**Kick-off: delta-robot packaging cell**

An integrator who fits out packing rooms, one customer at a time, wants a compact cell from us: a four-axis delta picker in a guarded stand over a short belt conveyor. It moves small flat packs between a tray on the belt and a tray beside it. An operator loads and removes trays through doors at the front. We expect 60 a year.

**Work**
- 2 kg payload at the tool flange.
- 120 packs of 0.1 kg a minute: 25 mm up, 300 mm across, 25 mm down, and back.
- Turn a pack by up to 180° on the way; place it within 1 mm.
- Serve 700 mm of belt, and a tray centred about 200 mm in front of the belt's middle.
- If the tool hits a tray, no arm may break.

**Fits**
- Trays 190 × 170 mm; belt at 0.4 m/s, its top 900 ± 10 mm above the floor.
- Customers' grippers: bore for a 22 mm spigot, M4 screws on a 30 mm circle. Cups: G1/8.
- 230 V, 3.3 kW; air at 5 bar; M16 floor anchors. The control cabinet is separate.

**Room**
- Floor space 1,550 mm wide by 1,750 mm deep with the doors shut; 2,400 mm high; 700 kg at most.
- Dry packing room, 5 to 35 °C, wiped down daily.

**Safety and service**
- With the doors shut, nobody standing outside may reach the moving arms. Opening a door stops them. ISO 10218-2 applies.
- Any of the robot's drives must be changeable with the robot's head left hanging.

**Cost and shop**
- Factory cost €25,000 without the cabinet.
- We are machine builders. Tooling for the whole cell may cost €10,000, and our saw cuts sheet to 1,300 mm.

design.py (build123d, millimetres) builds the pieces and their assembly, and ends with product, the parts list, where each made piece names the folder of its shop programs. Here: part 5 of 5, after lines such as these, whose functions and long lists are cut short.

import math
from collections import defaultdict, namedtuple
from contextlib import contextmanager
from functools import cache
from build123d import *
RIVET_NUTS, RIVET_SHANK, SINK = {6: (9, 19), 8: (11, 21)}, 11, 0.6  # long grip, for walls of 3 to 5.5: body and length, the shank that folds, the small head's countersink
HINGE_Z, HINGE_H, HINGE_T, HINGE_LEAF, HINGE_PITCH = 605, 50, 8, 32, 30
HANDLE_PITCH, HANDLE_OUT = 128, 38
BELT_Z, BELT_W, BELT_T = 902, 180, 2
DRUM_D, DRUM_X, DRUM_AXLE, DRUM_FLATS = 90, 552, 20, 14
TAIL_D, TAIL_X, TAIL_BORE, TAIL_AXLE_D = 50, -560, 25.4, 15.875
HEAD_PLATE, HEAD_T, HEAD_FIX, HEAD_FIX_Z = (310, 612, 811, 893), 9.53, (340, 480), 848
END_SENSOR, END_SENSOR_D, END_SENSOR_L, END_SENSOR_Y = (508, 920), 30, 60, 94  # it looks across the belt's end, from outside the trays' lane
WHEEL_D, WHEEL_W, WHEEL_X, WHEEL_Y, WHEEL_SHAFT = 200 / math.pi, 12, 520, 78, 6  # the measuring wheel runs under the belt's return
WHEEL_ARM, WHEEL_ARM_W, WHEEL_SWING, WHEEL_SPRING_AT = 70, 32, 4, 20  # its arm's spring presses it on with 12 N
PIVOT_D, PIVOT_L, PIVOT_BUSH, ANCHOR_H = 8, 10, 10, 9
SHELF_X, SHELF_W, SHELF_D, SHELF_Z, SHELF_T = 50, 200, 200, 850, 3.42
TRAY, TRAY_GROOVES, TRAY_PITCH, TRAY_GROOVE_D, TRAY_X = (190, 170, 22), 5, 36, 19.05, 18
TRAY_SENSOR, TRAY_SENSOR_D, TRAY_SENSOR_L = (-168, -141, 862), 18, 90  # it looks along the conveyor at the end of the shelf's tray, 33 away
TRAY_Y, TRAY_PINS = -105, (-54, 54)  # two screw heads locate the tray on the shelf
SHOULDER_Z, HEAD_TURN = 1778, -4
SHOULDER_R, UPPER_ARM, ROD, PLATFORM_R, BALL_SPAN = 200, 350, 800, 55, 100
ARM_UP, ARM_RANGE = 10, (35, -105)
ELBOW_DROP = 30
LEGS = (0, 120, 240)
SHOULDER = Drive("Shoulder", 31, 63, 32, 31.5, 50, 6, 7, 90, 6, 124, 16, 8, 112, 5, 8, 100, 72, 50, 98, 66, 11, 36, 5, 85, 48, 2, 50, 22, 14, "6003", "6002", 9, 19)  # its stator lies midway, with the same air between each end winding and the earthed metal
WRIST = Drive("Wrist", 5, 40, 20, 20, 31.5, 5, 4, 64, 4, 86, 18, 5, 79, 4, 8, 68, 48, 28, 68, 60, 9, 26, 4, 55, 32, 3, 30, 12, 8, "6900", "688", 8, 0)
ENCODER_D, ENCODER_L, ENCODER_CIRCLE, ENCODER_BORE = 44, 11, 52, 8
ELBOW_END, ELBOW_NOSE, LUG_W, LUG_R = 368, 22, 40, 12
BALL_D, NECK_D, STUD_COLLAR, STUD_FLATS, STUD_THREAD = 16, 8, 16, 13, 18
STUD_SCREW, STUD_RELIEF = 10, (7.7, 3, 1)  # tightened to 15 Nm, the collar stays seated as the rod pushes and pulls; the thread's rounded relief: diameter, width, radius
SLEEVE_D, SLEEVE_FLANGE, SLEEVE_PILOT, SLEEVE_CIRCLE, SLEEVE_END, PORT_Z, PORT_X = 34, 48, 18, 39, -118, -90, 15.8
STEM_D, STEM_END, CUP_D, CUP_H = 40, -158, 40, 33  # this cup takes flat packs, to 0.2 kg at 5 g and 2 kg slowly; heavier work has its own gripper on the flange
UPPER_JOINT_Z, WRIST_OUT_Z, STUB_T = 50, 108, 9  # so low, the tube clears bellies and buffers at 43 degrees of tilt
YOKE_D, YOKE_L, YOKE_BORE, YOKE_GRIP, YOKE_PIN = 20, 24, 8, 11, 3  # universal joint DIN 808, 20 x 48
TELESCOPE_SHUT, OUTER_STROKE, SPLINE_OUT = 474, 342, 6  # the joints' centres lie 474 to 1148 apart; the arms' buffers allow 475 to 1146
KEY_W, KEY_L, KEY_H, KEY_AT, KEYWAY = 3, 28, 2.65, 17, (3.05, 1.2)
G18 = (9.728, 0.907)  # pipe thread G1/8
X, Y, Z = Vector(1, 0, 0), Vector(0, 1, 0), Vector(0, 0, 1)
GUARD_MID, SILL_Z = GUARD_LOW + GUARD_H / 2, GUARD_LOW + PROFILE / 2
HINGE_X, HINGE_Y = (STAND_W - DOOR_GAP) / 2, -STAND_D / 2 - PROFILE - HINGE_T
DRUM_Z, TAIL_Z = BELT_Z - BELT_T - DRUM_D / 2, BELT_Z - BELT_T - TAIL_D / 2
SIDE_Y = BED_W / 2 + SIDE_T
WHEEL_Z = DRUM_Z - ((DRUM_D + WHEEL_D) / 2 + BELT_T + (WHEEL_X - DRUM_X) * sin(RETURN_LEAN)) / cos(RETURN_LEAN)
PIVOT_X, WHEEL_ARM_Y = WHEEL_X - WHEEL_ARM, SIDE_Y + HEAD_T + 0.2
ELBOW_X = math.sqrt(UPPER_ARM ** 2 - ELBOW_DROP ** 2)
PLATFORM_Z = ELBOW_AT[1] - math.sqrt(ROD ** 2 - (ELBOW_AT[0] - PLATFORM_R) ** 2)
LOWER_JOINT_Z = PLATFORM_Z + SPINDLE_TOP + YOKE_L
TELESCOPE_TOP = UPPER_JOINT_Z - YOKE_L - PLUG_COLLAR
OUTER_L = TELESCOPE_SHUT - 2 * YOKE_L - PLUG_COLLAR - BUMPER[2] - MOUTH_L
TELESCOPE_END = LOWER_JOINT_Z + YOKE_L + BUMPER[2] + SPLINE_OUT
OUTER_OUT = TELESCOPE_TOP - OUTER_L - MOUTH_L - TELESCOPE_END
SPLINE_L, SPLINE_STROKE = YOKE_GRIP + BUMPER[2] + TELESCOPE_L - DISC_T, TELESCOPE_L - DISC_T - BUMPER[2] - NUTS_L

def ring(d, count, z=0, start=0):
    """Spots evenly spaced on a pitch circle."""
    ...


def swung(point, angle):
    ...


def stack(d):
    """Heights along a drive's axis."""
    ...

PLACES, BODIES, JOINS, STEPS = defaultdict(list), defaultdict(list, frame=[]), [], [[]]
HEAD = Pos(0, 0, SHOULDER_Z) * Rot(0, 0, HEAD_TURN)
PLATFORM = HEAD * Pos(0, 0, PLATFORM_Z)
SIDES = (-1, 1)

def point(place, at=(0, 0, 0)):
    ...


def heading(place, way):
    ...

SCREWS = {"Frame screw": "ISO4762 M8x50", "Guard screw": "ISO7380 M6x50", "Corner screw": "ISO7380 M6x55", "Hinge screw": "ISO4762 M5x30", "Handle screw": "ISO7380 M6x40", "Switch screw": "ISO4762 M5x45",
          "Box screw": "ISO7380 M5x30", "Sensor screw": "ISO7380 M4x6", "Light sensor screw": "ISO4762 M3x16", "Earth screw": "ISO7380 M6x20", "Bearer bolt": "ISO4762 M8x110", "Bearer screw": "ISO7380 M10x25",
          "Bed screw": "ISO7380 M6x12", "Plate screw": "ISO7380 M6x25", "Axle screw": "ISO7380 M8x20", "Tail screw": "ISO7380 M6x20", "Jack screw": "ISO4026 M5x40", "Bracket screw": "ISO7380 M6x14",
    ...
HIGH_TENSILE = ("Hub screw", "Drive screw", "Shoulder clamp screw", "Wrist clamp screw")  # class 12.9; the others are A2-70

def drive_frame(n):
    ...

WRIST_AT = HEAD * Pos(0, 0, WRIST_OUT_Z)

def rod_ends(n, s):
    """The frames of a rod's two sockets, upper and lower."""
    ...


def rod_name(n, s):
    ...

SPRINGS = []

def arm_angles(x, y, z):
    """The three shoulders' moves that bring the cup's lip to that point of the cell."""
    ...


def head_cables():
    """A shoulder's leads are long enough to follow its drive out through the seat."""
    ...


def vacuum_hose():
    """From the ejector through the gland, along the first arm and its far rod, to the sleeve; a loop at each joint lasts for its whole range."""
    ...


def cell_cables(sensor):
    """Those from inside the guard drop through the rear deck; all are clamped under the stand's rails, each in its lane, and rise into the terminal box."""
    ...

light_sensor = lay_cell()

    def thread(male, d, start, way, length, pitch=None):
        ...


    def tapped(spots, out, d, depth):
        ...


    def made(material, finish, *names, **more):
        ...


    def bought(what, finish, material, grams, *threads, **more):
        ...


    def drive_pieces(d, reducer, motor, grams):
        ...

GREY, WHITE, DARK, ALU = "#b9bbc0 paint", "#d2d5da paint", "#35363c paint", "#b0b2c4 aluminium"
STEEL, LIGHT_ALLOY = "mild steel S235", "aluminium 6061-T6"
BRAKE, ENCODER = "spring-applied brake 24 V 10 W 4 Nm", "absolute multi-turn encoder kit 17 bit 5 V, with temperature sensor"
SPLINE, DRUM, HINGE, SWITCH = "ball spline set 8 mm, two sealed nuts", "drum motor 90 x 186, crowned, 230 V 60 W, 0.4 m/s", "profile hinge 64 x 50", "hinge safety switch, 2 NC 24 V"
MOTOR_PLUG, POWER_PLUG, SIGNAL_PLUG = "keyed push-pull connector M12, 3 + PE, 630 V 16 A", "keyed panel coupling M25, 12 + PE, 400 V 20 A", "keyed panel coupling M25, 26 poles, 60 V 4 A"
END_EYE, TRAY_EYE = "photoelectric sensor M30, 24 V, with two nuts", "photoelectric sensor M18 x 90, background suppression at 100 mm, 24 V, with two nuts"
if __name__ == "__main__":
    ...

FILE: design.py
    pieces = {
        **made(STEEL, GREY, "Foot", "Post", "Low rail", "Sill rail", "Rear sill rail", "Front top rail", "Brace", "Long brace", "Conveyor rail", "Side top rail", "Rear beam", "Rear brace", "Crown beam", "Crown tie", "Crown cap", "Post cap", "Riser",
               "Robot beam", "Mount plate", "Bolt sleeve", "Sensor arm", "Arm cap", "Front side", "Rear side", "Bed"),
        **made(STEEL, "#6a6b73 paint", "Head plate", "Take-up plate", "Jack block", "Wheel arm", "Sensor bracket"), **made(STEEL, DARK, "Shelf", "Sensor angle"),
        **made(STEEL, "#4d4950 paint", "Window cover"), **made(STEEL, "#e8e8ea paint", "Front deck", "Rear deck", "Hatch cover"),
        **made("aluminium 6063-T6", ALU, "Side upright", "Side rail", "Rear upright", "Rear rail", "Front upright", "Front rail", "Handle stile", "Hinge stile", "Door rail"),
        **made("PC", "clear", "Side pane", "Rear pane", "Door pane", "Side roof", "Middle roof", "Crown roof", "Roof upstand"),
        **made("aluminium A356", WHITE, "Housing", "Lid"),
        **made(LIGHT_ALLOY, "aluminium", "Shoulder motor housing", "Shoulder shield", "Wrist motor housing", "Wrist shield", "Service plate", "Gear plate", "Gear carrier", "Vacuum sleeve", "Tool stem", "Bearer", "Tail roller"),
        **made(LIGHT_ALLOY, "#3c3d45 aluminium", "Hub"), **made(LIGHT_ALLOY, "#141417 aluminium", "Telescope tube", "Outer tube", "Key collar", "Axle cap"),
        **made(LIGHT_ALLOY, "#3c3d45 aluminium", "Elbow", threads=tapped([(ELBOW_X, LUG_W / 2, -ELBOW_DROP)], Y, STUD_SCREW, LUG_W)),
        **made(LIGHT_ALLOY, "#26272c aluminium", "Platform", threads=[thread(False, STUD_SCREW, swung((PLATFORM_R, LUG_W / 2, 0), leg), Vector(swung((0, -1, 0), leg)), LUG_W) for leg in LEGS]),
        **made("aluminium 7075-T6", "#3c3d45 aluminium", "Socket"),
        **made("alloy steel 42CrMo4", "steel", "Shoulder rotor shaft", "Wrist rotor shaft"),
        **made("stainless steel 303", "stainless steel", "Drive stub", "Tube plug", "Tool shaft", "Spring pin", "Tail axle"),
        **made("stainless steel 303", "stainless steel", "Ball stud", threads=[thread(True, STUD_SCREW, (0, 0, -STUD_RELIEF[1]), -Z, STUD_THREAD - STUD_RELIEF[1])]),
        **made("acetal (POM)", "black plastic", "Hub cap", "Tray", "Spring bush"), **made("acetal (POM)", "white plastic", "Cup ring", "Guide disc", "Tube key", "Mouth bush"),
        "Work tray": bought("grooved product tray 190 x 170", "black plastic", "PP", 520, prop=True),  # flat packs lie on its ribs
        **made("foam", "black rubber", "Hatch gasket"), **made("FR4", "green", "Brake board"),
        **{name: {"bought": what, "finish": "blackened steel" if name in HIGH_TENSILE else "stainless steel"} for name, what in SCREWS.items()},
        "Deck screw": bought("flanged button screw ISO 7380-2 M6 x 20", "stainless steel", "stainless steel", 6, thread(True, 6, (0, 0, 0), -Z, 20)),
        "Roof screw": bought("flanged button screw ISO 7380-2 M6 x 25, with a nylon patch", "stainless steel", "stainless steel", 7, thread(True, 6, (0, 0, 0), -Z, 25)),
        "Deck grommet": bought("rubber grommet 10 x 5 for 1.5 sheet", "light grey rubber", "rubber EPDM", 0.7), "Side grommet": bought("rubber grommet 10 x 5 for 4.8 plate", "black rubber", "rubber EPDM", 0.9),
        **drive_pieces(SHOULDER, "planetary reducer size 90, two stages 31:1, 140 Nm rated, 420 Nm at a stop, clamp hub, sealed output bearing", "frameless servo motor 85 mm, 230 V 1000 W 3.2 Nm", (2750, 750, 150, 1150, 450)),
        **drive_pieces(WRIST, "planetary reducer size 64, 5:1, 40 Nm, clamp hub, sealed output bearing", "frameless servo motor 55 mm, 230 V 200 W 0.64 Nm", (900, 170, 65, 290, 100)),
        "Shoulder wave spring": bought("wave spring washer for a 35 mm bearing, free height 3.8, 89 N at 2", "steel", "spring steel", 1.2, flexible=True),
        "Wrist wave spring": bought("wave spring washer for a 22 mm bearing, free height 2.8, 62 N at 1.6", "steel", "spring steel", 0.4, flexible=True),
        **{f"{name} bearing {side} ring": {"bought": f"BEARING {number}"} for name, number in (("Spindle", "6901"), ("Tail", "6001")) for side in ("inner", "outer")},
        "Brake magnet": bought(BRAKE, "blackened steel", "steel", 420, *tapped(ring(ENCODER_CIRCLE, 2, SHOULDER.brake_l), Z, 3, 7)), "Brake disc": bought(BRAKE, "steel", "steel", 45),
        "Encoder case": bought(ENCODER, "black plastic", "PBT", 28), "Encoder disc": bought(ENCODER, "steel", "aluminium", 8),
        "Shoulder O-ring": {"bought": "ORING 97x2"}, "Wrist O-ring": {"bought": "ORING 61x2"}, "Spindle O-ring": {"bought": "ORING 12x2"}, "Drag ring": {"bought": "ORING 17x1.5"}, "Stem O-ring": {"bought": "ORING 11x1.5"},
        "Clinch nut": {"bought": "CLINCH M6"}, "Spindle nut": {"bought": "ISO4035 M12x1"}, "Door magnet": {"bought": "MAGNET 8x12"},
        "Head dowel": {"bought": "ISO2338 6x16"}, "Tube dowel": {"bought": "ISO2338 4x8"}, "Tool dowel": {"bought": "ISO2338 3x10"},
        "Hub dowel": bought("hardened diamond locating pin 6 x 16, shank m6", "steel", "steel", 3), "Flange dowel": bought("hardened diamond locating pin 5 x 16, shank m6", "steel", "steel", 2),
        "Bush clip": {"bought": "DIN6799 3.2", "finish": "stainless steel"},
        "Guide strip": bought("PTFE guide strip 6.3 x 1.5, scarf cut", "dark grey plastic", "PTFE", 1.1, flexible=True), "Bumper": bought("cellular polyurethane bumper 14 x 8.4 x 10", "black rubber", "foam", 0.6),
        **{f"M{d} rivet nut": bought(f"rivet nut M{d}, long grip, small head, knurled", "zinc steel", "steel", grams, thread(False, d, (0, 0, -RIVET_SHANK), -Z, RIVET_NUTS[d][1] - RIVET_SHANK)) for d, grams in ((6, 4.3), (8, 6.5))},
        "Yoke pin": bought("slotted spring pin ISO 8752 3 x 18", "stainless steel", "stainless steel", 0.6), "Board spacer": bought("spacer 6 x 3.2 x 6", "white plastic", "PA6", 0.2),
        "Switch pin": bought("slotted spring pin ISO 8752 3 x 14", "stainless steel", "stainless steel", 0.5),
        "Earth lug": bought("ring terminal M6, 2.5 mm2, with toothed washer", "nickel", "copper", 2),
        "Spindle shim": bought("shim ring 12 x 15.5 x 1", "steel", "steel", 0.6),
        "Motor socket": bought(MOTOR_PLUG, "nickel", "brass", 14, thread(True, 12, (0, 0, 0), -Z, 6, 1)), "Motor plug": bought(MOTOR_PLUG, "nickel", "brass", 20),
        "Power socket": bought(POWER_PLUG, "nickel", "zinc", 90, thread(True, 25, (0, 0, 0), -Z, 9, 1.5)), "Power plug": bought(POWER_PLUG, "black plastic", "PA6", 25),
        "Signal socket": bought(SIGNAL_PLUG, "nickel", "zinc", 90, thread(True, 25, (0, 0, 0), -Z, 9, 1.5)), "Signal plug": bought(SIGNAL_PLUG, "black plastic", "PA6", 25),
        "Air inlet": bought("push-in bulkhead union 8 mm, M12x1", "nickel", "brass", 24, thread(True, 12, (0, 0, 0), -Z, 8, 1)),
        "Silencer": bought("sintered silencer on a bulkhead union 8 mm, M12x1", "brass", "brass", 30, thread(True, 12, (0, 0, 0), -Z, 8, 1)),
        "Hose gland": bought("cable gland M12x1.5", "light grey plastic", "PA6", 4, thread(True, 12, (0, 0, 0), -Z, 8, 1.5)),
        "Release button": bought("push button M16x1, 24 V 3 A, IP65", "stainless steel", "stainless steel", 22, thread(True, 16, (0, 0, 0), -Z, 12, 1)),
        "Stop pin": bought("hardened dowel pin ISO 8734 16 x 90", "steel", "steel", 141), "Buffer": bought("polyurethane bush 32 x 16 x 48, 90 Shore A", "#d2d5da plastic", "TPU", 35),
        "Ejector": bought("vacuum ejector with supply and blow-off solenoid valves and vacuum switch, 24 V 4 W", "black plastic", "PA6", 180),
        "Battery": bought("encoder battery pack 3.6 V 2.4 Ah with protection", "blue plastic", "ABS", 40),
        "Seal band": bought("self-adhesive EPDM seal profile 30 x 5, 2.3 m", "black rubber", "rubber EPDM", 400),
        "Band clip": bought("bridge clip for 30 mm band", "dark grey plastic", "PA6", 7),
        "Arm tube": bought("carbon fibre tube 54 x 2, cut to length and notched", "#101013 plastic", "carbon fibre", 120), "Rod tube": bought("carbon fibre tube 12 x 1, 230 GPa", "#101013 plastic", "carbon fibre", 38),
        "Rod spring": bought("stainless extension spring 1.6 x 11, free length 79, 2.15 N/mm, initial tension 23 N", "blackened steel", "stainless spring steel 301", 16),  # 107 long and 83 N as fitted
        "Wheel spring": bought("stainless extension spring 1.3 x 9, free length 72, 1.25 N/mm, initial tension 15 N", "blackened steel", "stainless spring steel 301", 12),  # 103 long and 53 N as fitted
        "Spline shaft": bought(SPLINE, "steel", "steel", 150, *tapped([(0, 0, SPLINE_L)], Z, 4, 10)), "Spline nut": bought(SPLINE, "steel", "steel", 18),
        "Yoke": bought("universal joint DIN 808, 20 x 48, bored 8", "steel", "steel", 34), "Cross": bought("universal joint DIN 808, 20 x 48, bored 8", "steel", "steel", 8),
        "Hose fitting": bought("push-in fitting M5 for 6 mm hose", "#1f3d5c plastic", "brass", 5, thread(True, 5, (0, 0, 0), -Z, 4.5)),
        "Suction cup": bought("bellows suction cup 40 mm with G1/8 nipple", "#8a86a0 plastic", "silicone", 22, thread(True, G18[0], (0, 0, 0), Z, 7, G18[1])),
        "Arm clip": bought("hose clip tie for 54 mm tube", "black plastic", "PA6", 1.8, flexible=True), "Rod clip": bought("hose clip tie for 12 mm tube", "black plastic", "PA6", 0.6, flexible=True),
        "Drum stator": bought(DRUM, "steel", "steel", 3200, *[t for s in SIDES for t in tapped([(0, 0, s * (SIDE_Y + HEAD_T - 0.3))], Z * s, 8, 20)]), "Drum shell": bought(DRUM, "#1c74b0 plastic", "steel", 2100),
        "Drum gland": bought("cable gland M8, long thread", "chrome", "brass", 12, thread(True, 8, (0, 0, 0), -Z, 16)),
        "Belt": bought("conveyor belt 180 x 2, spliced on the machine", "#2a6f9f plastic", "TPU", 980),
        "Belt encoder": bought("measuring wheel encoder 24 V", "dark grey paint", "aluminium", 110, thread(True, 20, (0, 0, 0), -Z, HEAD_T, 1.5)),
        "Measuring wheel": bought("measuring wheel encoder 24 V", "dark grey plastic", "aluminium", 60),
        "Pivot screw": bought("shoulder screw ISO 7379 8 x 10, M6", "blackened steel", "steel", 11, thread(True, 6, (0, 0, 0), -Z, 9.5)), "Pivot bush": bought("sintered bush 8 x 10 x 10", "bronze", "bronze", 2),
        "Spring anchor": bought("grooved spring anchor M5", "stainless steel", "stainless steel", 3, thread(True, 5, (0, 0, 0), -Z, 7)),
        "End sensor": bought(END_EYE, "#8b8c90 plastic", "PBT", 70, thread(True, END_SENSOR_D, (0, 0, 1), Z, END_SENSOR_L - 2, 1.5)),
        "Sensor nut": bought(END_EYE, "black plastic", "PBT", 3, thread(False, END_SENSOR_D, (0, 0, 0), Z, 5, 1.5)),
        "Light sensor": bought("photoelectric sensor 24 V", "#b9bbc0 plastic", "ABS", 20),
        "Tray sensor": bought(TRAY_EYE, "dark grey plastic", "PBT", 40, thread(True, TRAY_SENSOR_D, (0, 0, 1), Z, TRAY_SENSOR_L - 2, 1)),
        "Tray sensor nut": bought(TRAY_EYE, "black plastic", "PBT", 1.3, thread(False, TRAY_SENSOR_D, (0, 0, 0), Z, 4, 1)),
        "Terminal box": bought("terminal box 200 x 70 with glands and emergency stop button, 2 NC", "light grey plastic", "PC", 550),
        "Stop button": bought("emergency stop button for 40 mm profile, 2 NC 24 V", "yellow plastic", "PC", 130), "Slot nut": bought("slot nut M5", "zinc steel", "steel", 9, *tapped([(0, 0, -0.5)], Z, 5, 7)),
        "Cable clamp": bought("self-adhesive cable clamp, five ways", "light grey plastic", "PA6", 2),
        "Handle": bought("bow handle 128", "#8d90a0 aluminium", "aluminium", 110, *tapped([(0, 0, s * HANDLE_PITCH / 2) for s in SIDES], Y, 6, 14)),
        "Hinge frame leaf": bought(HINGE, ALU, "zinc", 75), "Hinge door leaf": bought(HINGE, ALU, "zinc", 85),
        "Left door switch": bought(SWITCH, "black plastic", "PA6-GF30", 130), "Right door switch": bought(SWITCH, "black plastic", "PA6-GF30", 130), "Switch shaft": bought(SWITCH, "stainless steel", "stainless steel", 50),
    }

    def hinge(name, on, moves, place, at, axis, travel=None, **more):
        return {"name": name, "type": "hinge", "on": on, "moves": moves, "at": point(place, at), "axis": heading(place, axis), **({"range": travel} if travel else {}), **more}

    def slide(name, on, moves, at, axis, travel, **more):
        return {"name": name, "type": "slide", "on": on, "moves": moves, "at": list(at), "axis": list(axis), "range": [round(end, 1) for end in travel], **more}

    def ball(name, on, moves, end):
        return {"name": name, "type": "ball", "on": on, "moves": moves, "at": point(end), "axis": heading(end, Z)}

    ARMS, ORIGIN = (1, 2, 3), (0, 0, 0)
    RODS = [(n, s) for n in ARMS for s in SIDES]
    BELT_STEP, HOME, PLACE = 30, (0, 0, SHOULDER_Z + PLATFORM_Z + STEM_END - CUP_H), (SHELF_X, TRAY_Y - SIDE_Y, SHELF_Z + TRAY[2] + 12)

    def over_tray(k, lift=0):
        """Where the cup meets the pack after the belt's k-th step."""
        return (TRAY_X + BELT_STEP * k, 0, BELT_Z + TRAY[2] + 12 + lift)

    product = {
        "name": "Delta robot packaging cell",
        "yearly": 60,
        "pieces": pieces,
        "bodies": {body: members for body, members in BODIES.items()},
        "joins": JOINS,
        "joints": [
            *[hinge(f"axis {n}", "frame", f"arm {n}", drive_frame(n), ORIGIN, Z, [ARM_UP - a for a in ARM_RANGE]) for n in ARMS],
            *[hinge(f"motor {n}", "frame", f"rotor {n}", drive_frame(n), (0, 0, stack(SHOULDER).wall_z), Z) for n in ARMS],
            *[ball(f"elbow {rod_name(n, s)[4:]}", f"arm {n}", rod_name(n, s), rod_ends(n, s)[0]) for n, s in RODS],
            ball("platform ball", "rod 1a", "platform", rod_ends(1, -1)[1]),
            hinge("spindle", "platform", "tool", PLATFORM, ORIGIN, Z),
            hinge("axis 4", "frame", "wrist", WRIST_AT, ORIGIN, Z),
            hinge("motor 4", "frame", "rotor 4", WRIST_AT, (0, 0, stack(WRIST).wall_z), Z),
            hinge("upper joint", "wrist", "upper cross", HEAD, Z * UPPER_JOINT_Z, Y),
            hinge("upper cross", "upper cross", "outer tube", HEAD, Z * UPPER_JOINT_Z, X),
            slide("extension", "outer tube", "tube", point(HEAD, Z * (TELESCOPE_TOP - OUTER_L + KEY_AT)), -Z, (-OUTER_OUT, OUTER_STROKE - OUTER_OUT), holds_by=["Drag ring-1", "Outer tube-1"]),
            slide("telescope", "tube", "spline", point(HEAD, Z * TELESCOPE_END), -Z, (-SPLINE_OUT, SPLINE_STROKE - SPLINE_OUT)),
            hinge("lower joint", "spline", "lower cross", HEAD, Z * LOWER_JOINT_Z, X),
            hinge("conveyor", "frame", "drum", Location(), (DRUM_X, 0, DRUM_Z), Y),
            hinge("tail roller", "frame", "tail roller", Location(), (TAIL_X, 0, TAIL_Z), Y),
            hinge("wheel arm", "frame", "wheel arm", Location(), (PIVOT_X, SIDE_Y + PIVOT_L / 2, WHEEL_Z), Y, [0, round(math.degrees(WHEEL_SWING / WHEEL_ARM), 2)]),
            hinge("measuring wheel", "wheel arm", "measuring wheel", Location(), (WHEEL_X, WHEEL_ARM_Y + 5, WHEEL_Z), Y),
            slide("work tray", "frame", "work tray", (TRAY_X, 0, BELT_Z), X, [end - TRAY_X - s * TRAY[0] / 2 for s, end in zip(SIDES, (TAIL_X, DRUM_X))], lifts_off=True, loose=True),  # the belt carries it
            *[hinge(door, "frame", door, Location(), (s * HINGE_X, HINGE_Y, GUARD_MID + HINGE_Z), Z * s, [0, 180], holds_by=[magnet, "Sill rail-1"])  # a second magnet holds each door at the top
              for s, door, magnet in ((-1, "left door", "Door magnet-2"), (1, "right door", "Door magnet-3"))],
        ],

        "loops": [*[{"between": [rod_name(n, s), "platform"], "type": "ball", "at": point(rod_ends(n, s)[1]), "axis": heading(rod_ends(n, s)[1], Y)} for n, s in RODS[1:]],
                  *[{"between": ["lower cross", "tool"], "at": point(HEAD, (0, s * (YOKE_D / 2 - 2), LOWER_JOINT_Z)), "axis": heading(HEAD, Y)} for s in SIDES]],
        "couples": [*[{"follows": f"motor {n}", "drive": f"axis {n}", "ratio": SHOULDER.ratio, "between": [f"Shoulder reducer sun-{n}", f"Shoulder reducer output-{n}"], "unit": True} for n in ARMS],
                    {"follows": "motor 4", "drive": "axis 4", "ratio": WRIST.ratio, "between": ["Wrist reducer sun-1", "Wrist reducer output-1"], "unit": True},
                    {"follows": "tail roller", "drive": "conveyor", "between": ["Tail roller-1", "Drum shell-1"], "belt": "Belt-1"},
                    {"follows": "measuring wheel", "drive": "conveyor", "between": ["Measuring wheel-1", "Drum shell-1"], "belt": "Belt-1", "crossed": True}],
        "springs": SPRINGS,
        # The controller moves and stops the platform along its path at 10 g at most with 0.1 kg and at 5 g with 2 kg, which asks 215 Nm at the cylinder's rim; a brake gives 124 Nm, and the peak stays under the reducer's 420 Nm and the 500 Nm that its flange holds
        "drives": [*[{"joint": f"axis {n}", "by": [f"Shoulder stator-{n}", f"Shoulder rotor-{n}"], "rated": 92, "peak": 270, "speed": 580, "brake": True} for n in ARMS],
                   {"joint": "axis 4", "by": ["Wrist stator-1", "Wrist rotor-1"], "rated": 3, "peak": 5, "speed": 2500, "brake": False},  # its drive holds the peak to what the spline bears
                   {"joint": "conveyor", "by": ["Drum stator-1", "Drum shell-1"], "rated": 6, "peak": 10, "speed": 510, "brake": False}],
        "tools": [{"on": "Suction cup-1", "at": point(PLATFORM, Z * (STEM_END - CUP_H)), "payload_kg": 2}],
        # Supply, from the controller's own cabinet, which is left out:
        #   230 V mains, behind a main switch and a 16 A breaker, feeds four servo drives (axes 1 to 3: 5.2 A, 15 A peak; axis 4: 1.6 A, 2.7 A peak) and the drum motor's inverter (0.5 A)
        #   The controller holds the four servo drives' draw from the mains to 2900 W together
        #   24 V 5 A power unit: brakes 3 x 0.42 A, valves 2 x 0.1 A, sensors 0.2 A, stop circuit 0.1 A; 5 V 1 A from the drives: four encoders; 3.6 V battery under the front hatch: their turns
        # Head: each motor has an orange lead (3 + PE, 1.5 mm2) from its drive through the power socket; each encoder a green lead to its drive through the signal socket
        #   The drives hold each motor to its rated current over a cycle, and stop it when its encoder reports 85 C; the heat leaves through the reducers into the sealed casting
        #   24 V and the drives' brake output come through the signal socket to the board's J1; J2 to J4 feed the brakes, J5 the ejector's two valves, J6 the release button
        # Cell: the drum motor (inverter), belt encoder (counter input), light, tray and end sensors (inputs) end in the terminal box, whose plug leads to the cabinet
        #   Housing, conveyor and stand each have an earth screw and a wire of their own, to the power socket or the terminal box
        #   Both door switches and both stop buttons, by the left door and on that box, lie in series, in two channels, on the safety relay
        #   It has the drives brake to rest, then cuts their torque and opens the brakes' contact (stop category 1); the board's 33 V clamps let the brakes close in 15 ms
        # Air: 5 bar from the inlet to the ejector, which exhausts through the silencer; its vacuum, and the blow-off pulse that drops the pack, go by the hose, the sleeve and the hollow tool shaft to the cup
        "cables": [*head_cables(), vacuum_hose(), *cell_cables(light_sensor)],
        "order": STEPS[0],
        "show": [{"move": arm_angles(*at) | {"axis 4": turn, "work tray": BELT_STEP * k, "conveyor": round(math.degrees(2 * BELT_STEP * k / (DRUM_D + BELT_T)))}, "seconds": 0.6}
                 for k, (at, turn) in enumerate((((-380, 0, 1010), 0), ((-380, 0, 935), 0), (over_tray(3, 75), -90), (over_tray(4), -90), (Vector(PLACE) + Z * 100, 180), (PLACE, 180),
                                                 ((100, -80, 1010), 0), (over_tray(8, 60), -180), (over_tray(9), -180), (HOME, 0)), 1)],
        "stands": False,
        "mounted": [f"Foot-{k}" for k in (1, 2, 3, 4)],
        "spec": {"grams": 605000, "volts": 230, "watts": 3300,  # the mass is an estimate: a 75 kg picker, and stand, guard and conveyor
                 "mates": [["Tool stem-1", "G1/8"], ["Tool shaft-1", "PCD 30"]],
                 "flows": [{"of": "air", "bar": 0.8, "in": point(PLATFORM, (SLEEVE_D / 2 + 12, 0, PORT_Z)), "out": point(PLATFORM, Z * (STEM_END - CUP_H + 6)), "bore": 2}]},
    }
